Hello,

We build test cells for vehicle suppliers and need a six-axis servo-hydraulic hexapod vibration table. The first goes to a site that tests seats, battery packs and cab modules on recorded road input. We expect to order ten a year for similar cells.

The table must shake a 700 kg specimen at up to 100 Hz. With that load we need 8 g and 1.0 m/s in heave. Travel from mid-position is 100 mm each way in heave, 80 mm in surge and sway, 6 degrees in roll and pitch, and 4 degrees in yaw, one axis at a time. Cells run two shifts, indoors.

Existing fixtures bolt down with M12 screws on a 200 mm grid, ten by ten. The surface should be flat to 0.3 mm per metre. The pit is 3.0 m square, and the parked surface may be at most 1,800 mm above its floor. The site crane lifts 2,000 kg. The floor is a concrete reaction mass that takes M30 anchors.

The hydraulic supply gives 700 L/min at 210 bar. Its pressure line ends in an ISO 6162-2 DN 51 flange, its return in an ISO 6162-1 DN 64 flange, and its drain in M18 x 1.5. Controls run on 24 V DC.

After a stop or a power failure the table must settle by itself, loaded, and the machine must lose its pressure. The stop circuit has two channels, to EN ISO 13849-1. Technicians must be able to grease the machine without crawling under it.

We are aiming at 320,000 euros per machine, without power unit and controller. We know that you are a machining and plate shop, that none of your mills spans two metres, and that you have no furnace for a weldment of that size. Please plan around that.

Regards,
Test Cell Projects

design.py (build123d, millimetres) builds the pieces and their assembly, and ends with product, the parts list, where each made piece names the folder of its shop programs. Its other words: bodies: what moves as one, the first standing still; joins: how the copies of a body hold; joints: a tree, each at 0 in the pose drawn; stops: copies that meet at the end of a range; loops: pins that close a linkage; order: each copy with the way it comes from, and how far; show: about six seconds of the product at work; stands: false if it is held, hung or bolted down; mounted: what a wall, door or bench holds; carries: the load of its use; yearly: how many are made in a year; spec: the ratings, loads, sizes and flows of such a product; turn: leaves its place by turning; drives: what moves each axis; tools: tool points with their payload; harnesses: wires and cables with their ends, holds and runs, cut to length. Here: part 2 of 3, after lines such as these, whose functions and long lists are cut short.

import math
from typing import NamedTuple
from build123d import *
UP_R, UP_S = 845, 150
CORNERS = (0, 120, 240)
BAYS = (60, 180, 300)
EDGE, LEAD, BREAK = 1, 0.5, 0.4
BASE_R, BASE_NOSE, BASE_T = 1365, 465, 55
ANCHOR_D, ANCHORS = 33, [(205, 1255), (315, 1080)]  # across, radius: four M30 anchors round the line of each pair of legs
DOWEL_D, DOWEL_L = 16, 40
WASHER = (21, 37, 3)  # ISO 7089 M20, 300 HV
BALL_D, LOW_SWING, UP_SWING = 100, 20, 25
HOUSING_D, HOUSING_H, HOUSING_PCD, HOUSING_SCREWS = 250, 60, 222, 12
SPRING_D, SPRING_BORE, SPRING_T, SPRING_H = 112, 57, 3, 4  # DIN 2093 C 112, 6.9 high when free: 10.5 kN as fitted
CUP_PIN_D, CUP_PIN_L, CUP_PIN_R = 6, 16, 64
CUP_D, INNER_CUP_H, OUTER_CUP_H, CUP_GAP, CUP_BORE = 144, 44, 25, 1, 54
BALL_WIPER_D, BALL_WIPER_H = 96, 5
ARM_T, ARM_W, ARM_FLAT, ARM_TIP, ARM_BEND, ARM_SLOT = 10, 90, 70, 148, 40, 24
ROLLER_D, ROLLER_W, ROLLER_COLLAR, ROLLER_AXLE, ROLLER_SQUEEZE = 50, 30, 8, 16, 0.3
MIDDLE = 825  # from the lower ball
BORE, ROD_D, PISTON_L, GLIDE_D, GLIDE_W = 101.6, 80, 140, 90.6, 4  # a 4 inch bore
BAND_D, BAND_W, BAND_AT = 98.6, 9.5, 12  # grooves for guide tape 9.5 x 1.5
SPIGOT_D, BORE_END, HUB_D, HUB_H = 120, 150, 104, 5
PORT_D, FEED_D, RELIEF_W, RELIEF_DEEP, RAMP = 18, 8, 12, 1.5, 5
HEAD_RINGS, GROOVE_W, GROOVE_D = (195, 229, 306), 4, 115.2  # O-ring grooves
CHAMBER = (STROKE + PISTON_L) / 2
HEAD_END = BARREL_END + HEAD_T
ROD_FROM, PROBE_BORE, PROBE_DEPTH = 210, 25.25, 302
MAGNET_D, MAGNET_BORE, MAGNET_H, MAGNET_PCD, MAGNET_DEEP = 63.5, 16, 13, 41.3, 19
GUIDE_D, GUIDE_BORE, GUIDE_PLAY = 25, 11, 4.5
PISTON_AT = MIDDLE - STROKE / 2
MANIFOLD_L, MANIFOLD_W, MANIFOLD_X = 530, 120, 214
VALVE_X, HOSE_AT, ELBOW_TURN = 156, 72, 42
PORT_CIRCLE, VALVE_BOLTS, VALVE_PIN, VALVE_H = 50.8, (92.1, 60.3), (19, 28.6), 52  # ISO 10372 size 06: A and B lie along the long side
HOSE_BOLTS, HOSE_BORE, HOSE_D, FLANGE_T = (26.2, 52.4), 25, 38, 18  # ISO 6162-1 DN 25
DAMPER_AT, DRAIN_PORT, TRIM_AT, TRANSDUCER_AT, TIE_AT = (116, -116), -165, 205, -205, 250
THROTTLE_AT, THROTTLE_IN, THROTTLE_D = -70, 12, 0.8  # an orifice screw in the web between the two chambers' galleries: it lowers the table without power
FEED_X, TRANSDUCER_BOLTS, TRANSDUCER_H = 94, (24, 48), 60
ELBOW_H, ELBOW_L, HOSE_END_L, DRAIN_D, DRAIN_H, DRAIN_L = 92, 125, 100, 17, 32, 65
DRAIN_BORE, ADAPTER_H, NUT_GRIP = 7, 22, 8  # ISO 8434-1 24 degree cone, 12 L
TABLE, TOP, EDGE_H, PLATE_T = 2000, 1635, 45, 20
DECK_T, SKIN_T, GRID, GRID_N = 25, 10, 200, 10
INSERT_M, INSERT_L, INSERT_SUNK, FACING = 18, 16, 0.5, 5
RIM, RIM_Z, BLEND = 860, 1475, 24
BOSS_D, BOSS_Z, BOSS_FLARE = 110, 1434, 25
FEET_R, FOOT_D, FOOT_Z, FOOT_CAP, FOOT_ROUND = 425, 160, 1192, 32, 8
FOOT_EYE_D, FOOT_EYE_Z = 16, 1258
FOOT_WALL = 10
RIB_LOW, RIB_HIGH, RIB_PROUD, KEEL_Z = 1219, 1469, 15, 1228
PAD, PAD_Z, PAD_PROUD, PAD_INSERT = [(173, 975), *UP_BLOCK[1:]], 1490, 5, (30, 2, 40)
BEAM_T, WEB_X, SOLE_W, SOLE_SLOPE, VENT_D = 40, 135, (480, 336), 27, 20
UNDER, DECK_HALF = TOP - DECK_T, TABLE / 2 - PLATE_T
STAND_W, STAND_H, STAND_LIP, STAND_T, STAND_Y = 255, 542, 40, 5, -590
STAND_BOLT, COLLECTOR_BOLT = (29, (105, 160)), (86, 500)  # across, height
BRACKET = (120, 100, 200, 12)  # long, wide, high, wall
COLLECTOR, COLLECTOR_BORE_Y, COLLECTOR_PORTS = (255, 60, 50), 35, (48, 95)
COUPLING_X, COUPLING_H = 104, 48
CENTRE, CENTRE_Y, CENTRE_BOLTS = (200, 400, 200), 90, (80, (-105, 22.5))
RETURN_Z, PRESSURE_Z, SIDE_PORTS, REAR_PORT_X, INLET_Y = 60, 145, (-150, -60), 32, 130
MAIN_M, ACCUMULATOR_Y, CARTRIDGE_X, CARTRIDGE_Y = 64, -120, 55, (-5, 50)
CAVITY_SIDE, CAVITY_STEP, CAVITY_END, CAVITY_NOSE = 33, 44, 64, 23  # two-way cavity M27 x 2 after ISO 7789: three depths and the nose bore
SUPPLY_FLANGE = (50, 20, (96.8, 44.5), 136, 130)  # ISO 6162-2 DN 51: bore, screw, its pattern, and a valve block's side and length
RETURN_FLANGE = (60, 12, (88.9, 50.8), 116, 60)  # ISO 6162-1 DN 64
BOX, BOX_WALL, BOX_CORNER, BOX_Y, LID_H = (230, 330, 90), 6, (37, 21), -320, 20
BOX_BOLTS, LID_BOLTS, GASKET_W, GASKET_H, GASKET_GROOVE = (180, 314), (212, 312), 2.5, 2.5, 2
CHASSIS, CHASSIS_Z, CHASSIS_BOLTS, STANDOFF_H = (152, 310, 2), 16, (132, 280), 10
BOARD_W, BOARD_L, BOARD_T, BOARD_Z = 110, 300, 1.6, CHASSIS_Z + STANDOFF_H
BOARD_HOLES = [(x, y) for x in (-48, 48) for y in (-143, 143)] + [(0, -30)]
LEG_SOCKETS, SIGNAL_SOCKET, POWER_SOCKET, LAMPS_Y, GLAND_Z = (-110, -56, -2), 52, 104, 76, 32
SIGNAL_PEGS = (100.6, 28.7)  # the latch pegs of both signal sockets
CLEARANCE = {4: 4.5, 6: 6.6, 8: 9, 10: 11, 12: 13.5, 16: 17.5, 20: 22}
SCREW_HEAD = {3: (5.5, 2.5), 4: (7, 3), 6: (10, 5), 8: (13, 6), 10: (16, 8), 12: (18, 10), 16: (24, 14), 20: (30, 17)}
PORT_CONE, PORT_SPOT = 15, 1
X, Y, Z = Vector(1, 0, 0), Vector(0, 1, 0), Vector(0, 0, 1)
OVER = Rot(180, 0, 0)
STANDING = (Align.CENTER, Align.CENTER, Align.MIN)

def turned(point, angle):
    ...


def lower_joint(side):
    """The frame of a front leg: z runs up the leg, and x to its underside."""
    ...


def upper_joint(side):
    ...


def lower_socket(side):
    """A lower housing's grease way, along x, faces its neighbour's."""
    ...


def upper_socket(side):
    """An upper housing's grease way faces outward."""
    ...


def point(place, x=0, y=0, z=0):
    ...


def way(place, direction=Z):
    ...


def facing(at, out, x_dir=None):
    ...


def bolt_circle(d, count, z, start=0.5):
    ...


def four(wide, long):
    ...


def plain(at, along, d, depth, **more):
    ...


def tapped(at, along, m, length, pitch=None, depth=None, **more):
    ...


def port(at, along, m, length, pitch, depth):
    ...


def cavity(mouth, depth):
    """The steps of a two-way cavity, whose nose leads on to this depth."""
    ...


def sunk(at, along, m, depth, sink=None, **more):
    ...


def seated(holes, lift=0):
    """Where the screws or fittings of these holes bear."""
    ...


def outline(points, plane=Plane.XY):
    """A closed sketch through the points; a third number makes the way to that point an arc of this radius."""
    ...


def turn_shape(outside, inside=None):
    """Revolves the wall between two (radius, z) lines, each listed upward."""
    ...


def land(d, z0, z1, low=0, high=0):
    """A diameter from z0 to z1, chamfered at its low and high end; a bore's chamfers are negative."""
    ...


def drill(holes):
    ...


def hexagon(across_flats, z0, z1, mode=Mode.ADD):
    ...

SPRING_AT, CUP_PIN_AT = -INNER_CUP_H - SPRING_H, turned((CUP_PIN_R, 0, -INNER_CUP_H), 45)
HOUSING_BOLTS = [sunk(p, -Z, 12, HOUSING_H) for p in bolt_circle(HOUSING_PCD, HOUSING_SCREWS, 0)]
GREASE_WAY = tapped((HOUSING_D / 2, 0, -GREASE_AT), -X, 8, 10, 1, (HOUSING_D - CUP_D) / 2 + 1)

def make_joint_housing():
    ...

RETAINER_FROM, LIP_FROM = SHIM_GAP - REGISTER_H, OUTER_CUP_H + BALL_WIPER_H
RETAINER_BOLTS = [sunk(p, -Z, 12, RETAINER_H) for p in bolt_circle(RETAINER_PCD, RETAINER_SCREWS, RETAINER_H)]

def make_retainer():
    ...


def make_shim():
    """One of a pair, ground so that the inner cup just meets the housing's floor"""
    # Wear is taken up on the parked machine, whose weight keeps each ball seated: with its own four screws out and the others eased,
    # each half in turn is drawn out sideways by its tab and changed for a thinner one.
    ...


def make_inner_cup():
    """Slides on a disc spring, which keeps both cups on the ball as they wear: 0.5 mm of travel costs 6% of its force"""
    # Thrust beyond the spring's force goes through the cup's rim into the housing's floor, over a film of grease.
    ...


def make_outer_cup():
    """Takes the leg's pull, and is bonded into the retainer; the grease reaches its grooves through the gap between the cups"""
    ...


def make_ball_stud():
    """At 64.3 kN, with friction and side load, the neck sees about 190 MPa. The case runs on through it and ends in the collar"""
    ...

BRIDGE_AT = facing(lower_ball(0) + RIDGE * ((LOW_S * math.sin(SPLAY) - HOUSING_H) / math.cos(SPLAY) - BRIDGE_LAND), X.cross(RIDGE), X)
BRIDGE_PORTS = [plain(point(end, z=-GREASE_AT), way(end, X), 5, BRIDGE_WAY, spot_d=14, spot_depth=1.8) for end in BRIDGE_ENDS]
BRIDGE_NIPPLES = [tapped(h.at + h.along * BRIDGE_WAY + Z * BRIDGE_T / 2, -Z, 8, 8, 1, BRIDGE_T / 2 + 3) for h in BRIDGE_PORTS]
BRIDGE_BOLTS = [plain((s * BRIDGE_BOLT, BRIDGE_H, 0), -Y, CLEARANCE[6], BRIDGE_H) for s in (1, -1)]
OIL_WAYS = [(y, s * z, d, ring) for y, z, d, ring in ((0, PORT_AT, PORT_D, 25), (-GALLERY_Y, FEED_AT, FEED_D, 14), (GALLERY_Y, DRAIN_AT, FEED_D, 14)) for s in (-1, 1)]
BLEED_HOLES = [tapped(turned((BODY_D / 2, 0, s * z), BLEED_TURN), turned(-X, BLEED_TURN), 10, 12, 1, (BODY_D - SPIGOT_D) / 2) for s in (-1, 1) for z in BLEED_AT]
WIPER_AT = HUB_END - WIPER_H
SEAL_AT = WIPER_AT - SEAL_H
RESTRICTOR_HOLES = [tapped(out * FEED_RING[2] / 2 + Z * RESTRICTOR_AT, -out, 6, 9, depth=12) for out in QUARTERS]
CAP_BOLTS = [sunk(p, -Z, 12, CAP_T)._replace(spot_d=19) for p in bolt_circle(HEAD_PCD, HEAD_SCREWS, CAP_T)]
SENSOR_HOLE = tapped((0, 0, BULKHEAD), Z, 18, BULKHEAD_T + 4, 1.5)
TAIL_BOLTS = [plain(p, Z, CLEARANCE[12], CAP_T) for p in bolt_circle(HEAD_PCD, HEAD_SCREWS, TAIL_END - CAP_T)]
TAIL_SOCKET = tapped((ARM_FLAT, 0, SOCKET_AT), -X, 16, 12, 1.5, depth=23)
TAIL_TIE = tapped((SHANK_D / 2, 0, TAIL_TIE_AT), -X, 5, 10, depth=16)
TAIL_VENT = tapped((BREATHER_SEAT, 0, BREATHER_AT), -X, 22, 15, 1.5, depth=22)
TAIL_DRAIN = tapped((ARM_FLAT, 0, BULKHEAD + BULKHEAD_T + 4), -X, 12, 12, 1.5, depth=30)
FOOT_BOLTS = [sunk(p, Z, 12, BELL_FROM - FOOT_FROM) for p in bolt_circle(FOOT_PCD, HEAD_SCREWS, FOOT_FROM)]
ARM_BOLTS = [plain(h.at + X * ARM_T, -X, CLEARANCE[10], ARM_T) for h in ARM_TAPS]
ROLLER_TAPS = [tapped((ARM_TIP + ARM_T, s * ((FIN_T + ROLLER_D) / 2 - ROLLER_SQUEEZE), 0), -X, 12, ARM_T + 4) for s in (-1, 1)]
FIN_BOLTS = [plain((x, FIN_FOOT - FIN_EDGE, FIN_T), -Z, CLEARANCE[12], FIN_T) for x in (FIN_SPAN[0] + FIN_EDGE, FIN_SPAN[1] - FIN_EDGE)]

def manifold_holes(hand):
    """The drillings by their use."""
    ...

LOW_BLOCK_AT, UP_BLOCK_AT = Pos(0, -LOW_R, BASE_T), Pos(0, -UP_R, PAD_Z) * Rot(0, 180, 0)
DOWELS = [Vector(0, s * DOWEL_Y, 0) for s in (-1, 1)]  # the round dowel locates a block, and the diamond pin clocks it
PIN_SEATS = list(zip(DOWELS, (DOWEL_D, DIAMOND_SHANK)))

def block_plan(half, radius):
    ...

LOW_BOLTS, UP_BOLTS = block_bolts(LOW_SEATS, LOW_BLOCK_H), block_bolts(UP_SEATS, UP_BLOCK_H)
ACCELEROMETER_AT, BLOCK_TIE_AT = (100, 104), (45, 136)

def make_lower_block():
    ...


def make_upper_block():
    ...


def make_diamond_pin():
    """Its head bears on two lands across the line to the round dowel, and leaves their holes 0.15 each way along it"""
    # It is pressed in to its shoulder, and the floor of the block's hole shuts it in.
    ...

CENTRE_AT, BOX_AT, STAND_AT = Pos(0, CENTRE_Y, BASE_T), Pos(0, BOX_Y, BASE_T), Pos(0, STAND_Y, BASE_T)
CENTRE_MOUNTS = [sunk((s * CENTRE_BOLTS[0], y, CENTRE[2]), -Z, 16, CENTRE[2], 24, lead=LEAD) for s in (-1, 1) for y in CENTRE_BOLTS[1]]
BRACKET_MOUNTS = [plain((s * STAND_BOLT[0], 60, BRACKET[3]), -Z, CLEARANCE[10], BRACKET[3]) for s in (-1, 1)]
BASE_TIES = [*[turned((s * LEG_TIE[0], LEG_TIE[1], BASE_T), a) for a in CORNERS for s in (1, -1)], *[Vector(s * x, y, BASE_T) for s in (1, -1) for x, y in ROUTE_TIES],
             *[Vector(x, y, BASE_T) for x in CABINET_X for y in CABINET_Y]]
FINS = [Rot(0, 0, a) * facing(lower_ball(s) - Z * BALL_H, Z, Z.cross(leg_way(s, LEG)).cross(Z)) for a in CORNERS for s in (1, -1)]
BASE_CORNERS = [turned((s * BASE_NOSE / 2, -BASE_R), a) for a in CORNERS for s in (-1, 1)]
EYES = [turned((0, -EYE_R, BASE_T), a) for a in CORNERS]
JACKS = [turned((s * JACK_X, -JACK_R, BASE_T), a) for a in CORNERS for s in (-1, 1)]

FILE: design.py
def base_holes():
    blocks = [Rot(0, 0, a) * LOW_BLOCK_AT for a in CORNERS]
    return [
        *[tapped(point(b, h.at.X, h.at.Y), -Z, 20, BASE_T + 6) for b in blocks for h in LOW_BOLTS],
        *[plain(point(b, *p), -Z, d, 21, reamed=True, lead=LEAD) for b in blocks for p, d in PIN_SEATS],
        *[plain(turned((s * x, -r, BASE_T), a), -Z, ANCHOR_D, BASE_T, lead=EDGE) for a in CORNERS for x, r in ANCHORS for s in (-1, 1)],
        *[tapped(point(fin, h.at.X, h.at.Y), -Z, 12, 22) for fin in FINS for h in FIN_BOLTS],
        *[tapped(p, -Z, 20, BASE_T + 6) for p in EYES],
        *[tapped(p, -Z, 24, BASE_T + 7) for p in JACKS],
        *[tapped(point(CENTRE_AT, h.at.X, h.at.Y), -Z, 16, 28) for h in CENTRE_MOUNTS],
        *[tapped(point(STAND_AT, h.at.X, h.at.Y), -Z, 10, 17) for h in BRACKET_MOUNTS],
        *[tapped(point(BOX_AT, x, y), -Z, 6, 13) for x, y in four(*BOX_BOLTS)],
        *[tapped(p, -Z, 5, 10) for p in BASE_TIES],
    ]


def make_base_plate():
    # It is too large for the mill, so the three seats of the blocks are scraped flat by hand
    with BuildPart() as base:
        with BuildSketch():
            Polygon(*BASE_CORNERS, align=None)
        extrude(amount=BASE_T)
        chamfer(base.edges().filter_by(Plane.XY), EDGE)
        drill(base_holes())
    return base.part


# ---------------------------------------------------------------- table weldment
# Upright plates are drawn flat, with y = 0 at the deck's underside.
# The seams of pads, webs, soles and thick rims are bevelled, welded through and ground at their toes; the edges are drawn square
# Only after welding are the pads and the top faced, tapped and reamed.
# No furnace takes the weldment, so its sections are sized for the metal as welded
# The top is flat to 0.2 a metre and stays bare. Fixtures bear on it, so their bolts preload the sunk, key-locked inserts in the deck

FEET = [turned((0, -FEET_R), a) for a in CORNERS]
BOSSES = [Vector(x * RIM, y * RIM) for x in (-1, 0, 1) for y in (-1, 0, 1) if x or y < 0]
FRONT_RIB, HIP_RIB = (FEET[0], Vector(0, -RIM)), (FEET[0], Vector(RIM, -RIM))
SIDE_RIB, REAR_RIB = (FEET[1], Vector(RIM, 0)), (FEET[1], Vector(RIM, RIM))
FIXTURES = [Vector(GRID * (i - (GRID_N - 1) / 2), GRID * (j - (GRID_N - 1) / 2), DECK_T) for i in range(GRID_N // 2, GRID_N) for j in range(GRID_N)]
DECK_HOLES = [tapped(p, -Z, INSERT_M, DECK_T + 4, 1.5, lead=LEAD) for p in FIXTURES]
DECK_EXITS = [plain((p.X, p.Y, 0), Z, 10, 6, lead=5) for p in FIXTURES]  # countersunk before welding, so that the threads run out without a burr


def make_deck():
    """The right half; the left one is the same turned round, and they are butt-welded along the middle."""
    # All four of its cut edges lie in seams, which are faced flush with the top; the table's free edge is the edge bar's.
    # No mill spans the table, so a gantry of the router's travel is levelled over it twice, and faces a half each time
    with BuildPart() as deck:
        Box(DECK_HALF, 2 * DECK_HALF, DECK_T, align=(Align.MIN, Align.CENTER, Align.MIN))
        drill(DECK_EXITS)
        drill(DECK_HOLES)
    return deck.part


def make_edge_bar():
    with BuildPart() as bar:
        with BuildSketch():
            Trapezoid(TABLE, PLATE_T, 45)
        extrude(amount=EDGE_H / 2, both=True)
        chamfer(bar.edges().group_by(Axis.Z)[-1].sort_by(Axis.Y)[0], BREAK)
    return bar.part


BOSS_OUT = land(BOSS_D, BOSS_Z - UNDER, 0, 3, -BOSS_FLARE)


def make_rim_boss():
    with BuildPart() as boss:
        turn_shape(BOSS_OUT)
    return boss.part


FOOT_TUBE_L = UNDER - FOOT_Z - FOOT_CAP
FOOT_CAP_OUT = [(FOOT_D / 2 - FOOT_ROUND, -FOOT_CAP), (FOOT_D / 2, FOOT_ROUND - FOOT_CAP, -FOOT_ROUND), (FOOT_D / 2, 0),
                *land(FOOT_D - 2 * FOOT_WALL - 1, 0, HUB_H, high=EDGE)]
FOOT_VENT = plain((0, 0, HUB_H), -Z, 10, FOOT_CAP + HUB_H)
FOOT_EYE = plain((0, -FOOT_D / 2, FOOT_EYE_Z - FOOT_Z - FOOT_CAP), Y, FOOT_EYE_D, FOOT_WALL + 2, lead=5)


def make_foot_tube():
    with BuildPart() as tube:
        with BuildSketch():
            Circle(FOOT_D / 2)
            Circle(FOOT_D / 2 - FOOT_WALL, mode=Mode.SUBTRACT)
        extrude(amount=FOOT_TUBE_L)
        drill([FOOT_EYE])
    return tube.part


def make_foot_cap():
    with BuildPart() as cap:
        turn_shape(FOOT_CAP_OUT)
        drill([FOOT_VENT])
    return cap.part


def lower_edges(edges):
    """Those of an upright plate's outline that lie neither under the deck nor against a post."""
    return [edge for edge in edges if edge.center().Y < -BOSS_FLARE and abs((edge @ 1 - edge @ 0).X) > 0.01]


def upright(points, free=True):
    """A plate through points given as (along, height above the floor). A free lower edge is broken on both sides; the others lie in seams."""
    with BuildPart() as plate:
        extrude(outline([(p[0], p[1] - UNDER, *p[2:]) for p in points]), PLATE_T / 2, both=True)
        if free:
            chamfer(lower_edges(plate.edges()), BREAK)
    return plate.part


def make_rim():
    """From boss to boss, blending down into each."""
    a, b = BOSS_D / 2, RIM - BOSS_D / 2
    return upright([(a + BOSS_FLARE, UNDER), (a, UNDER - BOSS_FLARE), (a, RIM_Z - BLEND), (a + 4, RIM_Z - BLEND), (a + 4 + BLEND, RIM_Z, BLEND),
                    (b - 4 - BLEND, RIM_Z), (b - 4, RIM_Z - BLEND, BLEND), (b, RIM_Z - BLEND), (b, UNDER - BOSS_FLARE), (b - BOSS_FLARE, UNDER)])


# The thick rims, each from the middle of a boss to a pad: length, and the mitre at the pad
BEAM_H, BAY = UNDER - PAD_Z - PAD_PROUD, turned(X, BAYS[0])
REAR_BEAM = (RIM - PAD[1][0], 0)
BAY_BEAM = ((RIM * BAY.X - PAD[1][0]) / BAY.Y, 90 - BAYS[0])
CORNER_BEAM = (RIM - (PAD[0][1] - RIM * BAY.Y) / BAY.X, BAYS[0])


def beam(length, mitre):
    """Both corners clear the boss's flare, so that it serves on either side"""
    a, half = BOSS_D / 2, BEAM_T / 2
    skew = half * math.tan(math.radians(mitre))
    with BuildPart() as bar:
        extrude(outline([(a, -half), (length - skew, -half), (length + skew, half), (a, half)]), BEAM_H / 2, both=True)
        chamfer(bar.edges().filter_by(Axis.Y).group_by(Axis.X)[0], BOSS_FLARE)
    return bar.part


def make_rear_rim():
    return beam(*REAR_BEAM)


def make_bay_rim():
    return beam(*BAY_BEAM)


def make_corner_rim():
    return beam(*CORNER_BEAM)


def rib_plate(foot, boss, low=RIB_LOW, free=True):
    span = (boss - foot).length
    a, b, rise = FOOT_D / 2, span - BOSS_D / 2, (RIB_HIGH - RIB_LOW) / span
    return upright([(a, UNDER), (a, low + a * rise), (b, low + b * rise), (b, UNDER - BOSS_FLARE), (b - BOSS_FLARE, UNDER)], free)


def make_front_rib():
    """It ends in the seam between the front skins."""
    return rib_plate(*FRONT_RIB, RIB_LOW + RIB_PROUD - EDGE, free=False)


def make_hip_rib():
    return rib_plate(*HIP_RIB)


def make_side_rib():
    return rib_plate(*SIDE_RIB)


def make_rear_rib():
    return rib_plate(*REAR_RIB)


def make_keel():
    a, b = FOOT_D / 2, (FEET[1] - FEET[0]).length - FOOT_D / 2
    return upright([(a, UNDER), (a, KEEL_Z), (b, KEEL_Z), (b, UNDER)])


# Deck, two webs and a sole make a box girder from each pad to a keel
KEEL_FACE, PAD_FACE, SOLE = (FEET_R + PLATE_T) / 2, PAD[-1][1], turned(X, SOLE_SLOPE)
SOLE_L = (PAD_FACE - KEEL_FACE - PLATE_T * SOLE.Y) / SOLE.X
SOLE_AT = Pos(0, -PAD_FACE, PAD_Z + PAD_PROUD) * Rot(-SOLE_SLOPE, 0, 0)


def make_web():
    high = PAD_Z + PAD_PROUD + PLATE_T / SOLE.X
    return upright([(KEEL_FACE, UNDER), (KEEL_FACE, high - (PAD_FACE - KEEL_FACE) * SOLE.Y / SOLE.X), (PAD_FACE, high), (PAD_FACE, UNDER)], free=False)


def side_edges(edges):
    """Those of a sole that stand out beyond its webs."""
    return [edge for edge in edges if abs((edge @ 1 - edge @ 0).Y) > SOLE_L / 2]


def make_sole_plate():
    keel, pad = (w / 2 for w in SOLE_W)
    with BuildPart() as sole:
        extrude(outline([(-pad, 0), (pad, 0), (keel, SOLE_L), (-keel, SOLE_L)]), PLATE_T, dir=Z)
        chamfer(side_edges(sole.edges()), BREAK)
        drill([plain((0, SOLE_L / 2, 0), Z, VENT_D, PLATE_T)])
    return sole.part


PAD_T = UNDER - PAD_Z
PAD_TAPS = [tapped((h.at.X, h.at.Y, 0), Z, PAD_INSERT[0], PAD_INSERT[2] + 4, PAD_INSERT[1]) for h in UP_BOLTS]
PAD_HOLES = PAD_TAPS + [plain(p, Z, d, 21, reamed=True, lead=LEAD) for p, d in PIN_SEATS]


def make_pad():
    with BuildPart() as pad:
        extrude(outline(block_plan(PAD, UP_R)), PAD_T, dir=Z)
        drill(PAD_HOLES)
    return pad.part


# A facet spans one rim plate and a foot, which lies so far along the rim and so far in from it.
FRONT_FACET, SIDE_FACET = (0, RIM - FEET_R), (FEET[1].Y, RIM - FEET[1].X)


def facet_slope(foot):
    return math.atan2(RIB_HIGH - RIB_LOW, foot[1])


def skin_plate(corners, posts, slope, t=SKIN_T, vent=False):
    """A plate let in at a slope between three upright plates and three round posts."""
    sides = [(corners[k - 1] - corners[k - 2]).length for k in range(3)]
    middle = sum((c * s for c, s in zip(corners, sides)), Vector()) / sum(sides)
    inradius = abs((corners[1] - corners[0]).cross(corners[2] - corners[0]).Z) / sum(sides)
    inner = [middle + (c - middle) * (1 - PLATE_T / 2 / inradius) for c in corners]
    stretch, shift = 1 / math.cos(slope), t / 2 * math.tan(slope)
    with BuildPart() as skin:
        with BuildSketch():
            for step, mode in ((shift, Mode.ADD), (-shift, Mode.INTERSECT)):
                Polygon(*[(c.X, c.Y * stretch + step) for c in inner], align=None, mode=mode)
            for c, d in zip(corners, posts):
                with Locations((c.X, c.Y * stretch + math.copysign(shift, middle.Y - c.Y))):
                    Ellipse(d / 2, d / 2 * stretch, mode=Mode.SUBTRACT)
            if vent:
                Circle(VENT_D / 2, mode=Mode.SUBTRACT)
        extrude(amount=t / 2, both=True)
    return skin.part


def facet(foot):
    return skin_plate([Vector(0, 0), Vector(RIM, 0), Vector(foot)], (BOSS_D, BOSS_D, FOOT_D), facet_slope(foot))


def make_front_skin():
    return facet(FRONT_FACET)


def make_side_skin():
    return facet(SIDE_FACET)


def make_belly_plate():
    return skin_plate(FEET, 3 * [FOOT_D], 0, PLATE_T, vent=True)


# ---------------------------------------------------------------- stand, central manifold, junction box


def channel(wide, deep, t, plane):
    """The section of a bent channel that opens upward, with an inside radius of one thickness."""
    a = wide / 2
    return outline([(-a, deep), (-a, 2 * t), (2 * t - a, 0, -2 * t), (a - 2 * t, 0), (a, 2 * t, -2 * t), (a, deep),
                    (a - t, deep), (a - t, 2 * t), (a - 2 * t, t, t), (2 * t - a, t), (t - a, 2 * t, t), (t - a, deep)], plane)


STAND_BOLTS = [plain((s * STAND_BOLT[0], -STAND_T, z), Y, CLEARANCE[10], STAND_T) for z in STAND_BOLT[1] for s in (-1, 1)]
COLLECTOR_BOLTS = [plain((s * COLLECTOR_BOLT[0], -STAND_T, COLLECTOR_BOLT[1]), Y, CLEARANCE[6], STAND_T) for s in (-1, 1)]
STAND_HOLES = STAND_BOLTS + COLLECTOR_BOLTS


def make_stand():
    with BuildPart() as stand:
        extrude(channel(STAND_W, STAND_LIP, STAND_T, Plane.XY.rotated((0, 0, 180))), STAND_H, dir=Z)
        chamfer(stand.edges().group_by(Axis.Z)[-1] + stand.edges().filter_by(Axis.Z).group_by(Axis.Y)[0], BREAK)
        drill(STAND_HOLES)
    return stand.part


BRACKET_HOLES = BRACKET_MOUNTS + [tapped(h.at + Y * STAND_T, Y, 10, BRACKET[3] + 4) for h in STAND_BOLTS]


def make_stand_bracket():
    long, wide, high, wall = BRACKET
    with BuildPart() as bracket:
        extrude(outline([(0, 0), (wide, 0), (wide, wall), (wall, wall), (wall, high), (0, high)], Plane.YZ), long / 2, both=True)
        drill(BRACKET_HOLES)
    return bracket.part


# Ports for the front, side and rear legs, right before left, and last the ISO 9974 M18 x 1.5 port for the line to the tank
COLLECTOR_INLETS = [
    *[tapped((s * COLLECTOR_PORTS[1], COLLECTOR_BORE_Y, -COLLECTOR[2] / 2), Z, 18, 15, 1.5, COLLECTOR[2] / 2) for s in (1, -1)],
    *[tapped((s * COLLECTOR[0] / 2, COLLECTOR_BORE_Y, 0), X * -s, 18, 15, 1.5, COLLECTOR[0] / 2 + 1) for s in (1, -1)],
    *[tapped((s * COLLECTOR_PORTS[0], COLLECTOR[1], 0), -Y, 18, 15, 1.5, COLLECTOR[1] - COLLECTOR_BORE_Y) for s in (1, -1, 0)],
]
COLLECTOR_TESTS = [tapped((s * COUPLING_X, COLLECTOR_BORE_Y, COLLECTOR[2] / 2), -Z, 14, 14, 1.5, COLLECTOR[2] / 2 - 4) for s in (1, -1)]
COLLECTOR_HOLES = COLLECTOR_INLETS + COLLECTOR_TESTS + [tapped((s * COLLECTOR_BOLT[0], 0, 0), Y, 6, 13) for s in (-1, 1)]


def make_drain_collector():
    with BuildPart() as collector:
        Box(*COLLECTOR, align=(Align.CENTER, Align.MIN, Align.CENTER))
        for hole in COLLECTOR_HOLES:
            drill([hole])
    return collector.part


# ISO 6149 M33 x 2 ports: pressure and return of the front, side and rear leg, right before left
CENTRE_PORTS = [port((*at, z), along, 33, 22, 2, deep) for s in (1, -1)
                for at, along, deep in (*[((s * CENTRE[0] / 2, y), X * -s, CENTRE[0] / 2 - 20) for y in SIDE_PORTS], ((s * REAR_PORT_X, CENTRE[1] / 2), -Y, CENTRE[1] / 2 - INLET_Y))
                for z in (PRESSURE_Z, RETURN_Z)]
# Nothing stands in the two main galleries: the 740 L/min of four legs at full speed make 4.1 m/s there.
CENTRE_GALLERIES = [tapped((0, -CENTRE[1] / 2, z), Y, MAIN_M, 24, 2, CENTRE[1] / 2 + INLET_Y) for z in (PRESSURE_Z, RETURN_Z)]
FLANGES = [(SUPPLY_FLANGE, facing((-CENTRE[0] / 2, INLET_Y, PRESSURE_Z), -X, -Y)), (RETURN_FLANGE, facing((CENTRE[0] / 2, INLET_Y, RETURN_Z), X, Y))]
INLETS = [plain(point(face), -way(face), flange[0], CENTRE[0] / 2 + REAR_PORT_X + 16) for flange, face in FLANGES]
INLET_TAPS = [tapped(point(face, x, y), -way(face), m, 2 * m + 2) for (_, m, pattern, *_), face in FLANGES for x, y in four(*pattern)]
ACCUMULATOR_PORT = port((0, ACCUMULATOR_Y, CENTRE[2]), -Z, 42, 23, 2, CENTRE[2] - PRESSURE_Z)
GAUGE_PORT = port((0, INLET_Y, CENTRE[2]), -Z, 14, 16, 1.5, CAVITY_SIDE + 2)
SENSOR_PORT = port((-CARTRIDGE_X, CARTRIDGE_Y[1], CENTRE[2]), -Z, 14, 16, 1.5, CAVITY_SIDE)
# Relief, dump and bleed valve stand beside the galleries: cross drillings bring pressure to their sides and lead their noses to return.
CARTRIDGES = [port((s * CARTRIDGE_X, CARTRIDGE_Y[row], CENTRE[2]), -Z, 27, 22, 2, CAVITY_STEP) for s, row in ((1, 0), (-1, 0), (1, 1))]
CAVITIES = [hole for h in CARTRIDGES for hole in cavity(h, CENTRE[2] - RETURN_Z)]
CROSS_WAYS = [tapped((CENTRE[0] / 2, y, z), -X, 14, 15, 1.5, CENTRE[0] / 2 + CARTRIDGE_X + 8) for y in CARTRIDGE_Y for z in (CENTRE[2] - CAVITY_SIDE, RETURN_Z)]
CENTRE_TIE = tapped((-88, -60, CENTRE[2]), -Z, 5, 10)
CENTRE_HOLES = [*CENTRE_GALLERIES, *INLETS, *CENTRE_PORTS, *INLET_TAPS, *CROSS_WAYS, ACCUMULATOR_PORT, GAUGE_PORT, SENSOR_PORT, *CAVITIES, *CENTRE_MOUNTS, CENTRE_TIE]


def make_central_manifold():
    with BuildPart() as manifold:
        Box(*CENTRE, align=STANDING)
        chamfer(manifold.edges(), BREAK)
        for hole in CENTRE_HOLES:
            drill([hole])
    return manifold.part


LEG_SIDES = [(1, 0), (-1, 0), (1, 2), (1, 1), (-1, 1), (-1, 2)]  # of each leg: right or left, and front, side or rear
# Side and place of J1 to J10: six legs, solenoids, supply, and the signals of the right and the left legs
PLUGS = [(side, LEG_SOCKETS[row]) for side, row in LEG_SIDES] + [(-1, POWER_SOCKET), (1, POWER_SOCKET), (1, SIGNAL_SOCKET), (-1, SIGNAL_SOCKET)]
CHASSIS_HOLES = [plain((x, y, CHASSIS[2]), -Z, CLEARANCE[6], CHASSIS[2]) for x, y in four(*CHASSIS_BOLTS)]
CHASSIS_POSTS = [plain((x, y, CHASSIS[2]), -Z, 4.2, CHASSIS[2]) for x, y in BOARD_HOLES]


def make_mounting_plate():
    with BuildPart() as plate:
        with BuildSketch():
            RectangleRounded(*CHASSIS[:2], 6)
        extrude(amount=CHASSIS[2])
        drill(CHASSIS_HOLES + CHASSIS_POSTS)
    return plate.part


def make_interface_board():
    with BuildPart() as board:
        with BuildSketch():
            Rectangle(BOARD_W, BOARD_L)
            with Locations(*BOARD_HOLES):
                Circle(1.6, mode=Mode.SUBTRACT)
            with Locations((0, SIGNAL_SOCKET)), Locations(*four(*SIGNAL_PEGS)):
                Circle(1.5, mode=Mode.SUBTRACT)
        extrude(amount=BOARD_T)
    return board.part


# ---------------------------------------------------------------- bought parts; each bears on z = 0


def make_screw(m, length):
    head, key = SCREW_HEAD[m]
    with BuildPart() as screw:
        turn_shape(land(m, -length, 0) + land(head, 0, m, high=m / 10))
        hexagon(key, m / 2, m, Mode.SUBTRACT)
    return screw.part


def make_ring(bore, outer, high):
    with BuildPart() as ring:
        turn_shape(land(outer, 0, high), land(bore, 0, high))
    return ring.part


def make_keyed_insert(m, outer, high):
    """Four keys are driven down through the mating thread, to just under the insert's face."""
    with BuildPart() as insert:
        turn_shape(land(outer, 0, high, LEAD), land(m, 0, high, high=-LEAD))
        with Locations((0, 0, high)), PolarLocations(outer / 2, 4):
            Box(3, 2, 1, mode=Mode.SUBTRACT)
    return insert.part


def make_o_ring(bore, cord):
    with BuildPart() as ring:
        Torus((bore + cord) / 2, cord / 2)
    return ring.part


def make_pin(d, length):
    with BuildPart() as pin:
        turn_shape(land(d, 0, length, d / 10, d / 10))
    return pin.part


def make_set_screw(m, length, orifice=0):
    with BuildPart() as screw:
        turn_shape(land(m, -length, 0), land(orifice, -length, 0))
        hexagon(m / 2, -m / 2, 0, Mode.SUBTRACT)
    return screw.part


def make_plug(m, length, collar):
    with BuildPart() as plug:
        turn_shape(land(m, -length, 0) + land(collar, 0, 4, high=LEAD))
        hexagon(m // 2 - 1, -4, 4, Mode.SUBTRACT)
    return plug.part


def make_ball_wiper():
    with BuildPart() as wiper:
        turn_shape(land(BALL_WIPER_D, OUTER_CUP_H, LIP_FROM))
        Sphere(BALL_D / 2 - 0.2, mode=Mode.SUBTRACT)
    return wiper.part


def make_disc_spring():
    """As fitted: pressed 2.9 below its free height."""
    with BuildPart() as spring:
        turn_shape(land(SPRING_D, SPRING_H - SPRING_T, SPRING_H), land(SPRING_BORE, 0, SPRING_T))
    return spring.part


def make_grease_nipple():
    with BuildPart() as nipple:
        turn_shape(land(8, -5.5, 3) + land(4.5, 3, 5.5) + land(6.5, 5.5, 9.5, 0.8, 1.2), land(2, -5.5, 9.5))
        hexagon(9, 0, 3)
    return nipple.part


def make_roller_stud():
    top = ROLLER_COLLAR + ROLLER_W
    with BuildPart() as stud:
        turn_shape(land(12, EDGE - ARM_T, 0) + land(ROLLER_AXLE, 0, top) + land(22, top, top + 2))
        hexagon(22, 0, ROLLER_COLLAR)
        hexagon(8, top - 5, top + 2, Mode.SUBTRACT)
    return stud.part


def make_lifting_eye():
    with BuildPart() as eye:
        turn_shape(land(20, -30, 0) + land(40, 0, 12, high=6))
        with Locations((0, 0, 36.5)):
            Torus(28, 8, rotation=(90, 0, 0))
    return eye.part


PROBE_HEAD_D, PROBE_HEAD_H, SOCKET_H, SOCKET_THREAD = 44, 45, 22, 8
MAGNET_BOLTS = [plain(p, -Z, CLEARANCE[4], MAGNET_H) for p in bolt_circle(MAGNET_PCD, 4, MAGNET_H)]


def make_position_sensor():
    """Its latching socket lies in the middle of its end, so it may stop at any angle in its thread."""
    with BuildPart() as sensor:
        turn_shape(land(10, -340, -18, 2) + land(18, -18, 0) + land(PROBE_HEAD_D, 0, PROBE_HEAD_H, high=2))
        hexagon(46, 0, 10)
    return sensor.part


def make_ring_magnet():
    with BuildPart() as magnet:
        turn_shape(land(MAGNET_D, 0, MAGNET_H, LEAD, LEAD), land(MAGNET_BORE, 0, MAGNET_H))
        drill(MAGNET_BOLTS)
    return magnet.part


def make_tail_socket():
    with BuildPart() as socket:
        turn_shape(land(16, -SOCKET_THREAD, 10) + land(12, 10, SOCKET_H, high=LEAD))
        hexagon(19, 0, 6)
    return socket.part


def make_breather():
    """Stud, hexagon, and the hood over its filter element."""
    neck, top = 14, 44
    with BuildPart() as breather:
        turn_shape(land(22, -12, neck) + land(46, neck, top, EDGE, 4))
        hexagon(27, 0, neck)
        drill([plain((0, 0, -12), Z, 18, top + 6, tip=0)])
        with Locations((0, 0, neck + 8)), PolarLocations(14, 6):
            Box(24, 8, 8, mode=Mode.SUBTRACT)
    return breather.part


def make_drain_bowl():
    """Stud, hexagon, clear bowl and the cock that empties it."""
    with BuildPart() as bowl:
        turn_shape(land(12, -9, 16) + land(22, 16, 52, high=3) + land(9, 52, 60, high=EDGE))
        hexagon(17, 0, 16)
        drill([plain((0, 0, -9), Z, 8, 28), plain((0, 0, 18), Z, 18, 30, tip=0)])
    return bowl.part


def make_test_coupling():
    with BuildPart() as coupling:
        turn_shape(land(14, -11, 0) + land(16, 0, 24) + land(22, 24, COUPLING_H, EDGE, 2))
        hexagon(19, 0, 12)
    return coupling.part


VALVE_SOCKET, TRANSDUCER_SOCKET = (52, 0, 72), (0, 47, 35)


def make_servo_valve():
    """Main stage along x, with the pilot stage and its electronics on top."""
    with BuildPart() as valve:
        Box(114, 86, VALVE_H, align=STANDING)
        chamfer(valve.edges().filter_by(Axis.Z), 4)
        with Locations((0, 0, VALVE_H / 2)):
            Cylinder(22, 150, rotation=(0, 90, 0))
        with BuildSketch(Plane.XY.offset(VALVE_H)):
            RectangleRounded(74, 78, 10)
        extrude(amount=36)
        fillet(valve.edges().group_by(Axis.Z)[-1], 5)
        with Locations(facing(VALVE_SOCKET, -X)):
            Cylinder(6, 17, align=STANDING)
        with Locations(*four(*VALVE_BOLTS)):
            Cylinder(CLEARANCE[10] / 2, VALVE_H, align=STANDING, mode=Mode.SUBTRACT)
        with Locations((VALVE_PIN[0], -VALVE_PIN[1], -5)):
            Cylinder(3, 5, align=STANDING)
        with PolarLocations(PORT_CIRCLE / 2, 4):
            Cylinder(8, 15, align=STANDING, mode=Mode.SUBTRACT)
    return valve.part


def make_pressure_transducer():
    with BuildPart() as transducer:
        Box(74, 70, TRANSDUCER_H, align=STANDING)
        chamfer(transducer.edges().filter_by(Axis.Z), 6)
        with Locations(facing(TRANSDUCER_SOCKET, -Y)):
            Cylinder(6, 14, align=STANDING)
        with Locations(*four(*TRANSDUCER_BOLTS)):
            Cylinder(CLEARANCE[6] / 2, TRANSDUCER_H, align=STANDING, mode=Mode.SUBTRACT)
        with PolarLocations(PORT_CIRCLE / 2, 2):
            Cylinder(3, 10, align=STANDING, mode=Mode.SUBTRACT)
    return transducer.part


def make_accumulator(d, high, m, thread):
    """Welded diaphragm accumulator: stud, hexagon, domed shell and gas screw."""
    neck, gas = 0.6 * m, 0.1 * d
    low, top = d / 2 - neck, d / 2 - gas
    with BuildPart() as accumulator:
        turn_shape([*land(m, -thread, 0), *land(2 * neck, 0, thread), (d / 2, thread + low, -low), (d / 2, high - top), (gas, high, -top), (gas, high + 3)])
        hexagon(m + 9, 0, thread - 2)
    return accumulator.part


def make_cartridge(m, thread, nose_d, nose_l, body_d, body_l):
    """Screw-in valve with a side inlet: one O-ring seals in the port's cone, and one on its nose in the reamed bore."""
    with BuildPart() as valve:
        turn_shape([*land(nose_d, -nose_l, 15 - nose_l, EDGE), *land(0.6 * nose_d, 15 - nose_l, -thread), *land(m, -thread, 0), *land(m + 2, 0, 10), *land(body_d, 10, body_l, high=EDGE)])
        hexagon(m + 5, 0, 10)
    return valve.part


COIL_D, COIL_H, BOWL_D, BOWL_L, SENSOR_H = 45, 70, 120, 320, 60

def flange_bolts(flange):
    _, m, pattern, _, length = flange
    return [sunk((x, y, length), -Z, m, length) for x, y in four(*pattern)]


def flange_taps(flange):
    _, m, pattern, _, length = flange
    return [tapped((y, x, length), -Z, m, 2 * m) for x, y in four(*pattern)]


def make_flange_unit(flange, toward=None, d=0, long=0):
    """A block that bolts to a flange face and offers the same face, turned a quarter; a coil or a bowl stands on one side."""
    bore, _, _, side, length = flange
    with BuildPart() as block:
        Box(side, side, length, align=STANDING)
        chamfer(block.edges().filter_by(Axis.Z), 4)
        if toward is not None:
            with Locations(facing(toward * side / 2 + Z * length / 2, toward)):
                Cylinder(d / 2, long, align=STANDING)
        drill([plain((0, 0, 0), Z, bore, length), *flange_bolts(flange), *flange_taps(flange)])
    return block.part


def make_pressure_sensor():
    with BuildPart() as sensor:
        turn_shape(land(14, -11, 0) + land(21, 0, SENSOR_H - 12, high=2) + land(12, SENSOR_H - 12, SENSOR_H))
        hexagon(21, 2, 12)
    return sensor.part


def make_pressure_gauge():
    with BuildPart() as gauge:
        turn_shape(land(14, -11, 30))
        hexagon(19, 0, 12)
        with Locations((0, 0, 55)):
            Cylinder(63 / 2, 30, rotation=(0, 90, 0))
    return gauge.part


def make_hose_elbow(turn):
    """Four-screw flange, 90 degree stem and crimped ferrule; the stem is set at turn degrees from x."""
    bend, stem = 40, Plane.XZ.rotated((0, 0, turn))
    with BuildPart() as elbow:
        with BuildSketch():
            RectangleRounded(54, 72, 12)
            with Locations(*four(*HOSE_BOLTS)):
                Circle(CLEARANCE[10] / 2, mode=Mode.SUBTRACT)
        extrude(amount=FLANGE_T)
        with Locations(facing(turned((ELBOW_L, 0, ELBOW_H), turn), turned(-X, turn))):
            Cylinder(22, 55, align=STANDING)
        with BuildLine(stem) as path:
            Line((0, 0), (0, ELBOW_H - bend))
            RadiusArc((0, ELBOW_H - bend), (bend, ELBOW_H), bend)
            Line((bend, ELBOW_H), (ELBOW_L, ELBOW_H))
        for d, mode in ((32, Mode.ADD), (HOSE_BORE, Mode.SUBTRACT)):
            with BuildSketch():
                Circle(d / 2)
            sweep(path=path.line, mode=mode)
    return elbow.part


def make_hose_end(m, thread, bore, ferrule, length):
    """Straight stud, swivel nut and crimped ferrule."""
    with BuildPart() as end:
        turn_shape(land(m, -thread, 0.45 * length) + land(ferrule, 0.45 * length, length, EDGE))
        hexagon(m + 8, 0, 0.14 * length)
        hexagon(m + 8, 0.2 * length, 0.4 * length)
        Cylinder(bore / 2, 2 * length, mode=Mode.SUBTRACT)
    return end.part


def make_drain_adapter():
    with BuildPart() as adapter:
        turn_shape(land(18, -12, ADAPTER_H))
        hexagon(24, 0, 10)
        Cylinder(5, 2 * ADAPTER_H, mode=Mode.SUBTRACT)
    return adapter.part


def make_drain_elbow():
    """Swivel nut, 90 degree stem and ferrule. It comes crimped to its hose, and only the nut turns to fit it."""
    bend = 20
    with BuildPart() as elbow:
        hexagon(22, -NUT_GRIP, 8)
        with Locations((0, 0, -NUT_GRIP)):
            Cylinder(9, NUT_GRIP, align=STANDING, mode=Mode.SUBTRACT)
        with Locations(facing((DRAIN_L, 0, DRAIN_H), -X)):
            Cylinder(11, 35, align=STANDING)
        with BuildLine(Plane.XZ) as path:
            Line((0, 0), (0, DRAIN_H - bend))
            RadiusArc((0, DRAIN_H - bend), (bend, DRAIN_H), bend)
            Line((bend, DRAIN_H), (DRAIN_L, DRAIN_H))
        for d, mode in ((12, Mode.ADD), (DRAIN_BORE, Mode.SUBTRACT)):
            with BuildSketch():
                Circle(d / 2)
            sweep(path=path.line, mode=mode)
    return elbow.part


ACCELEROMETER_H = 26


def make_accelerometer():
    with BuildPart() as sensor:
        turn_shape(land(6, -8, 0) + land(15, 0, 20) + land(6, 20, ACCELEROMETER_H))
        hexagon(16, 0, 7)
    return sensor.part


GLAND_H = 22


def make_gland(m, bore):
    with BuildPart() as gland:
        turn_shape(land(m, -8, 6) + land(m + 4, 6, GLAND_H, high=2))
        hexagon(m + 3, 0, 3.5)
        Cylinder(bore / 2, 2 * GLAND_H, mode=Mode.SUBTRACT)
    return gland.part


# A die-cast box, which its supplier taps for the glands. Lid and mounting screws lie in its corners, outside the gasket.
BOX_GLANDS = [tapped((s * BOX[0] / 2, y, GLAND_Z), X * -s, 20, BOX_WALL, 1.5) for s, y in PLUGS]
BOX_MOUNTS = [plain((x, y, BOX[2]), -Z, CLEARANCE[6], BOX[2], spot_d=11, spot_depth=BOX[2] - 10) for x, y in four(*BOX_BOLTS)]
BOX_TAPS = [tapped((x, y, z), -Z, 6, 10, depth=12) for pattern, z in ((LID_BOLTS, BOX[2]), (CHASSIS_BOLTS, CHASSIS_Z)) for x, y in four(*pattern)]
LID_HOLES = [plain((x, y, LID_H), -Z, CLEARANCE[6], LID_H, spot_d=11, spot_depth=8) for x, y in four(*LID_BOLTS)]
LAMP_HOLE = tapped((0, LAMPS_Y, LID_H), -Z, 20, BOX_WALL, 1.5)


def box_room(grow=0):
    wide, long = BOX[0] + 2 * grow, BOX[1] + 2 * grow
    with BuildSketch() as room:
        Rectangle(wide - 2 * BOX_WALL, long - 2 * BOX_CORNER[1])
        Rectangle(wide - 2 * BOX_CORNER[0], long - 2 * BOX_WALL)
    return room.sketch


def gasket_band(wide):
    return box_room((BOX_WALL + wide) / 2) - box_room((BOX_WALL - wide) / 2)


def make_junction_box():
    with BuildPart() as box:
        Box(*BOX, align=STANDING)
        fillet(box.edges().filter_by(Axis.Z), 8)
        extrude(Pos(0, 0, BOX_WALL) * box_room(), BOX[2], mode=Mode.SUBTRACT)
        with Locations(*four(*CHASSIS_BOLTS)):
            Cylinder(7, CHASSIS_Z, align=STANDING)
        drill(BOX_GLANDS + BOX_MOUNTS + BOX_TAPS)
    return box.part


def make_box_lid():
    with BuildPart() as lid:
        Box(*BOX[:2], LID_H, align=STANDING)
        fillet(lid.edges().filter_by(Axis.Z), 8)
        extrude(box_room(), LID_H - BOX_WALL, mode=Mode.SUBTRACT)
        extrude(gasket_band(1.5 * GASKET_W), GASKET_GROOVE, mode=Mode.SUBTRACT)
        drill([*LID_HOLES, LAMP_HOLE])
    return lid.part


def make_lid_gasket():
    with BuildPart() as gasket:
        extrude(gasket_band(GASKET_W), GASKET_H / 2, both=True)
    return gasket.part


TIE_H = 8


def make_tie_mount():
    """A saddle on an M5 stud; the tie passes under its bridge."""
    with BuildPart() as mount:
        turn_shape(land(5, -8, 0) + land(14, 0, TIE_H))
        with Locations((0, 0, TIE_H - 3.5)):
            Box(14, 5.5, 2.5, mode=Mode.SUBTRACT)
    return mount.part


# ---------------------------------------------------------------- places
# Legs 1 and 2 stand on the front block, 3 and 4 on the right one, 5 and 6 on the left one. Joints 1 to 6 are the lower ones.

JOINTS = [Rot(0, 0, a) * joint(s) for joint in (lower_joint, upper_joint) for a in CORNERS for s in (1, -1)]
LEGS, HANDS = JOINTS[:6], 3 * [-1, 1]
SOCKETS = [Rot(0, 0, a) * socket(s) for socket in (lower_socket, upper_socket) for a in CORNERS for s in (1, -1)]
MAGNETS = [leg * Pos(0, 0, ROD_FROM + MAGNET_DEEP) * OVER for leg in LEGS]
MIDS = [leg * Pos(0, 0, MIDDLE) for leg in LEGS]
BARRELS = [mid if hand > 0 else mid * OVER for mid, hand in zip(MIDS, HANDS)]
HEADS = [mid * end for mid in MIDS for end in (OVER, Pos())]
LOW_BLOCKS, UP_BLOCKS = [Rot(0, 0, a) * LOW_BLOCK_AT for a in CORNERS], [Rot(0, 0, a) * UP_BLOCK_AT for a in BAYS]
BRIDGES, PADS = [Rot(0, 0, a) * BRIDGE_AT for a in CORNERS], [Rot(0, 0, a) * Pos(0, -UP_R, PAD_Z) for a in BAYS]
COLLECTOR_AT, CHASSIS_AT, LID_AT = STAND_AT * Pos(0, 0, COLLECTOR_BOLT[1]), BOX_AT * Pos(0, 0, CHASSIS_Z), BOX_AT * Pos(0, 0, BOX[2])
ISOLATOR_AT, CHECK_AT = (CENTRE_AT * face for _, face in FLANGES)
FILTER_AT = ISOLATOR_AT * Pos(0, 0, SUPPLY_FLANGE[-1]) * Rot(0, 0, 90)


def on_each(frames, *places):
    return [frame * place for frame in frames for place in places]


def on_manifolds(use, lift=0, x_dir=None):
    return [mid * facing(h.at + h.along * (h.spot_depth - lift), -h.along, x_dir) for mid, hand in zip(MIDS, HANDS) for h in manifold_holes(hand)[use]]


def on_upper_seats(x, y):
    return [joint * Pos(x, hand * y, -HOUSING_H) for joint, hand in zip(JOINTS[6:], HANDS)]


def hose_faces(hand):
    return [mid * facing(h.at, -h.along, X) for mid, its in zip(MIDS, HANDS) if its == hand for h in manifold_holes(hand)["hose ports"]]


def between(a, b):
    return facing(Vector(a) + Z * UNDER, (Vector(b) - Vector(a)).cross(Z), Vector(b) - Vector(a))


def both_sides(a, b):
    return [between((s * Vector(a).X, Vector(a).Y), (s * Vector(b).X, Vector(b).Y)) for s in (1, -1)]


def beams(boss, along, outward):
    """A thick rim on the right, and the same turned over on the left."""
    mirrored = [[Vector(s * v.X, v.Y) for v in (Vector(boss), along, outward)] for s in (1, -1)]
    return [facing(at + Z * (UNDER - BEAM_H / 2), x.cross(y), x) for at, x, y in mirrored]


def facet_place(boss, along, foot):
    inward = -Vector(boss).normalized() * math.cos(facet_slope(foot)) - Z * math.sin(facet_slope(foot))
    return facing(Vector(boss) + Z * (RIB_HIGH + RIB_PROUD + SKIN_T / 2), along.cross(inward), along)


PORT_RINGS, ACCELEROMETERS = on_manifolds("barrel ports", 1), on_upper_seats(*ACCELEROMETER_AT)
BLOCK_WASHERS = on_each(LOW_BLOCKS, *seated(LOW_BOLTS)) + on_each(UP_BLOCKS, *seated(UP_BOLTS))
PLACES = {
    "Base plate": [Pos()],
    "Lifting eye": [Pos(p) * Rot(0, 0, a) for p, a in zip(EYES, CORNERS)],
    "Levelling screw": [Pos(p + Z * 5) for p in JACKS],
    "Lower block": LOW_BLOCKS,
    "Upper block": UP_BLOCKS,
    "Block dowel": on_each(LOW_BLOCKS + UP_BLOCKS, Pos(DOWELS[0] - Z * DOWEL_L / 2)),
    "Diamond pin": on_each(LOW_BLOCKS + UP_BLOCKS, Pos(DOWELS[1])),
    "Block washer": BLOCK_WASHERS,
    "Block screw": on_each(BLOCK_WASHERS, Pos(0, 0, WASHER[2])),
    "Joint housing": SOCKETS,
    "Inner cup": SOCKETS,
    "Outer cup": SOCKETS,
    "Disc spring": on_each(SOCKETS, Pos(0, 0, SPRING_AT)),
    "Cup pin": on_each(SOCKETS, Pos(CUP_PIN_AT - Z * CUP_PIN_L / 2)),
    "Shim": on_each(SOCKETS, Pos(), Rot(0, 0, 180)),
    "Retainer": SOCKETS,
    "Ball wiper": SOCKETS,
    "Ball stud": JOINTS,
    "Grease nipple": on_each(BRIDGES, *seated(BRIDGE_NIPPLES)) + on_each(SOCKETS[6:], *seated([GREASE_WAY])),
    "Grease bridge": BRIDGES,
    "Bridge O-ring": on_each(BRIDGES, *seated(BRIDGE_PORTS, 0.95)),
    "Bridge screw": on_each(BRIDGES, *seated(BRIDGE_BOLTS)),
    "Housing screw": on_each(SOCKETS, *seated(HOUSING_BOLTS)),
    "Retainer screw": on_each(SOCKETS, *seated(RETAINER_BOLTS)),
    "Torque arm": LEGS,
    "Arm screw": on_each(LEGS, *seated(ARM_BOLTS)),
    "Roller stud": on_each(LEGS, *seated(ROLLER_TAPS)),
    "Roller tyre": on_each(LEGS, *seated(ROLLER_TAPS, ROLLER_COLLAR)),
    "Guide fin": FINS,
    "Fin screw": on_each(FINS, *seated(FIN_BOLTS)),
    "Barrel": BARRELS,
    "Piston rod": on_each(LEGS, Pos(0, 0, PISTON_AT)),
    "Piston seal": on_each(LEGS, Pos(0, 0, PISTON_AT - GLIDE_W / 2)),
    "Guide band": on_each(LEGS, *[Pos(0, 0, PISTON_AT + s * BAND_AT - BAND_W / 2) for s in (-1, 1)]),
    "Ring magnet": MAGNETS,
    "Magnet screw": on_each(MAGNETS, *seated(MAGNET_BOLTS)),
    "Probe guide": on_each(MAGNETS, OVER),
    "Guide O-ring": on_each(MAGNETS, Pos(0, 0, GUIDE_PLAY / 2 - PROBE_DEPTH)),
    "Bleed plug": on_each(BARRELS, *seated(BLEED_HOLES, -LEAD)),
    "Cylinder head": HEADS,
    "Bearing sleeve": on_each(HEADS, Pos(0, 0, CHAMBER)),
    "Restrictor": on_each(HEADS, *seated(RESTRICTOR_HOLES, -1)),
    "Head O-ring": on_each(HEADS, *[Pos(0, 0, z) for z in HEAD_RINGS]),
    "Rod seal": on_each(HEADS, Pos(0, 0, SEAL_AT)),
    "Rod wiper": on_each(HEADS, Pos(0, 0, WIPER_AT)),
    "Front cap": on_each(MIDS, Pos(0, 0, HEAD_END)),
    "Front screw": on_each(on_each(MIDS, Pos(0, 0, HEAD_END)), *seated(CAP_BOLTS)),
    "Tail housing": LEGS,
    "Tail screw": on_each(LEGS, *seated(TAIL_BOLTS)),
    "Position sensor": on_each(LEGS, facing(SENSOR_HOLE.at, -Z, X)),
    "Tail socket": on_each(LEGS, facing(TAIL_SOCKET.at, X, Z)),
    "Breather": on_each(LEGS, *seated([TAIL_VENT])),
    "Drain bowl": on_each(LEGS, *seated([TAIL_DRAIN])),
    "Tail cap": LEGS,
    "Tail cap screw": on_each(LEGS, *seated(FOOT_BOLTS)),
    "Right manifold": MIDS[0::2],
    "Left manifold": MIDS[1::2],
    "Port O-ring": [p for n, p in enumerate(PORT_RINGS) if OIL_WAYS[n % 6][2] == PORT_D],
    "Feed O-ring": [p for n, p in enumerate(PORT_RINGS) if OIL_WAYS[n % 6][2] == FEED_D],
    "Manifold screw": on_manifolds("mounts"),
    "Gallery plug": on_manifolds("galleries"),
    "Test plug": on_manifolds("tests"),
    "Throttle": on_manifolds("throttle", -THROTTLE_IN),
    "Trim valve": on_manifolds("trim"),
    "Cross-port relief": on_manifolds("relief", x_dir=Z),
    "Tap O-ring": on_manifolds("taps", 1),
    "Servo valve": [mid * facing((VALVE_X, hand * MANIFOLD_W / 2), Y * hand, X * hand) for mid, hand in zip(MIDS, HANDS)],
    "Valve screw": on_manifolds("valve bolts", VALVE_H),
    "Pressure transducer": [mid * facing((VALVE_X, hand * MANIFOLD_W / 2, TRANSDUCER_AT), Y * hand, X * hand) for mid, hand in zip(MIDS, HANDS)],
    "Transducer screw": on_manifolds("transducer bolts", TRANSDUCER_H),
    "Leg accumulator": on_manifolds("dampers"),
    "Right hose elbow": hose_faces(-1),
    "Left hose elbow": hose_faces(1),
    "Flange screw": on_manifolds("hose bolts", FLANGE_T),
    "Drain adapter": on_manifolds("drain", x_dir=-Z),
    "Drain elbow": on_manifolds("drain", ADAPTER_H, -Z),
    "Manifold tie mount": on_manifolds("ties", x_dir=Y),
    "Tail tie mount": on_each(LEGS, facing(TAIL_TIE.at, X, Y)),
    "Base tie mount": [*map(Pos, BASE_TIES), CENTRE_AT * Pos(CENTRE_TIE.at)],
    "Deck": [Pos(0, 0, UNDER) * Rot(0, 0, a) for a in (0, 180)],
    "Edge bar": [Rot(0, 0, 90 * n) * Pos(0, (PLATE_T - TABLE) / 2, TOP - EDGE_H / 2) for n in range(4)],
    "Rim boss": [Pos(p + Z * UNDER) for p in BOSSES],
    "Foot tube": [Pos(p + Z * (FOOT_Z + FOOT_CAP)) * Rot(0, 0, a) for p, a in zip(FEET, CORNERS)],
    "Foot cap": [Pos(p + Z * (FOOT_Z + FOOT_CAP)) for p in FEET],
    "Rim": both_sides((0, -RIM), (RIM, -RIM)) + both_sides((RIM, 0), (RIM, RIM)),
    "Bay rim": beams((RIM, 0), -Y, X),
    "Corner rim": beams((RIM, -RIM), Y, X),
    "Rear rim": beams((RIM, RIM), -X, Y),
    "Front rib": [between(*FRONT_RIB)],
    "Hip rib": both_sides(*HIP_RIB),
    "Side rib": both_sides(*SIDE_RIB),
    "Rear rib": both_sides(*REAR_RIB),
    "Keel": [between(FEET[n], FEET[(n + 1) % 3]) for n in range(3)],
    "Web": [Rot(0, 0, a) * between((s * WEB_X, 0), (s * WEB_X, -RIM)) for a in BAYS for s in (1, -1)],
    "Sole plate": [Rot(0, 0, a) * SOLE_AT for a in BAYS],
    "Pad": PADS,
    "Pad insert": on_each(PADS, *seated(PAD_TAPS, -PAD_INSERT[2] - LEAD)),
    "Front skin": [facet_place((0, -RIM), X * s, FRONT_FACET) for s in (1, -1)],
    "Side skin": [facet_place((s * RIM, 0), Y, SIDE_FACET) for s in (1, -1)],
    "Belly plate": [Pos(0, 0, KEEL_Z + RIB_PROUD + PLATE_T / 2)],
    "Fixture insert": [Pos(s * p.X, p.Y, TOP - INSERT_SUNK - INSERT_L) for s in (1, -1) for p in FIXTURES],
    "Accelerometer": ACCELEROMETERS,
    "Block tie mount": [facing(tie.position, way(tie), way(tie).cross(tie.position - sensor.position)) for tie, sensor in zip(on_upper_seats(*BLOCK_TIE_AT), ACCELEROMETERS)],
    "Stand": [STAND_AT],
    "Stand bracket": [STAND_AT],
    "Bracket screw": on_each([STAND_AT], *seated(BRACKET_MOUNTS)),
    "Stand screw": on_each([STAND_AT], *seated(STAND_BOLTS)),
    "Drain collector": [COLLECTOR_AT],
    "Collector screw": on_each([STAND_AT], *seated(COLLECTOR_BOLTS)),
    "Drain hose end": on_each([COLLECTOR_AT], *seated(COLLECTOR_INLETS[:-1])),
    "Test coupling": on_each([COLLECTOR_AT], *seated(COLLECTOR_TESTS)),
    "Central manifold": [CENTRE_AT],
    "Centre screw": on_each([CENTRE_AT], *seated(CENTRE_MOUNTS)),
    "Centre plug": on_each([CENTRE_AT], *seated(CENTRE_GALLERIES)),
    "Cross plug": on_each([CENTRE_AT], *seated(CROSS_WAYS)),
    "Main hose end": on_each([CENTRE_AT], *seated(CENTRE_PORTS)),
    "Main accumulator": on_each([CENTRE_AT], *seated([ACCUMULATOR_PORT])),
    "Relief valve": on_each([CENTRE_AT], *seated(CARTRIDGES[:1])),
    "Dump valve": on_each([CENTRE_AT], *seated(CARTRIDGES[1:2])),
    "Bleed valve": on_each([CENTRE_AT], *seated(CARTRIDGES[2:])),
    "Pressure gauge": [CENTRE_AT * Pos(GAUGE_PORT.at - Z * PORT_SPOT)],
    "Pressure sensor": on_each([CENTRE_AT], *seated([SENSOR_PORT])),
    "Isolation valve": [ISOLATOR_AT],
    "Line filter": [FILTER_AT],
    "Isolation screw": on_each([ISOLATOR_AT, FILTER_AT], *seated(flange_bolts(SUPPLY_FLANGE))),
    "Return check valve": [CHECK_AT],
    "Return screw": on_each([CHECK_AT], *seated(flange_bolts(RETURN_FLANGE))),
    "Junction box": [BOX_AT],
    "Box screw": on_each([BOX_AT], *seated(BOX_MOUNTS)),
    "Box gland": on_each([BOX_AT], *seated(BOX_GLANDS)),
    "Mounting plate": [CHASSIS_AT],
    "Plate screw": on_each([CHASSIS_AT], *seated(CHASSIS_HOLES)),
    "Standoff": [CHASSIS_AT * Pos(x, y) for x, y in BOARD_HOLES],
    "Interface board": [BOX_AT * Pos(0, 0, BOARD_Z)],
    "Board screw": [BOX_AT * Pos(x, y, BOARD_Z + BOARD_T) for x, y in BOARD_HOLES],
    "Box lid": [LID_AT],
    "Lid gasket": [LID_AT * Pos(0, 0, GASKET_GROOVE / 2)],
    "Lamp window": on_each([LID_AT], *seated([LAMP_HOLE])),
    "Lid screw": on_each([LID_AT], *seated(LID_HOLES)),
}
SCREWS = {
    "Block screw": (20, 80), "Housing screw": (12, 70), "Retainer screw": (12, 50), "Bridge screw": (6, 50), "Arm screw": (10, 25), "Fin screw": (12, 30),
    "Front screw": (12, 60), "Tail screw": (12, 70), "Tail cap screw": (12, 50), "Manifold screw": (10, 140), "Valve screw": (10, 70),
    "Transducer screw": (6, 70), "Flange screw": (10, 35), "Bracket screw": (10, 25), "Stand screw": (10, 16), "Collector screw": (6, 16),
    "Centre screw": (16, 200), "Isolation screw": (20, 140), "Return screw": (12, 70), "Box screw": (6, 20), "Plate screw": (6, 10),
    "Board screw": (3, 8), "Lid screw": (6, 20), "Magnet screw": (4, 20),
}


def placed(name, piece):
    return [place * piece for place in PLACES[name]]


if __name__ == "__main__":
    assembly = Compound(children=[
        *placed("Base plate", make_base_plate()),  # Base plate
        *placed("Lifting eye", make_lifting_eye()),  # Lifting eye
        *placed("Levelling screw", make_set_screw(24, BASE_T + 5)),  # Levelling screw
        *placed("Lower block", make_lower_block()),  # Lower block
        *placed("Upper block", make_upper_block()),  # Upper block
        *placed("Block dowel", make_pin(DOWEL_D, DOWEL_L)),  # Block dowel
        *placed("Diamond pin", make_diamond_pin()),  # Diamond pin
        *placed("Block washer", make_ring(*WASHER)),  # Block washer
        *placed("Block screw", make_screw(*SCREWS["Block screw"])),  # Block screw
        *placed("Joint housing", make_joint_housing()),  # Joint housing
        *placed("Inner cup", make_inner_cup()),  # Inner cup
        *placed("Outer cup", make_outer_cup()),  # Outer cup
        *placed("Disc spring", make_disc_spring()),  # Disc spring
        *placed("Cup pin", make_pin(CUP_PIN_D, CUP_PIN_L)),  # Cup pin
        *placed("Shim", make_shim()),  # Shim
        *placed("Retainer", make_retainer()),  # Retainer
        *placed("Ball wiper", make_ball_wiper()),  # Ball wiper
        *placed("Ball stud", make_ball_stud()),  # Ball stud
        *placed("Grease nipple", make_grease_nipple()),  # Grease nipple
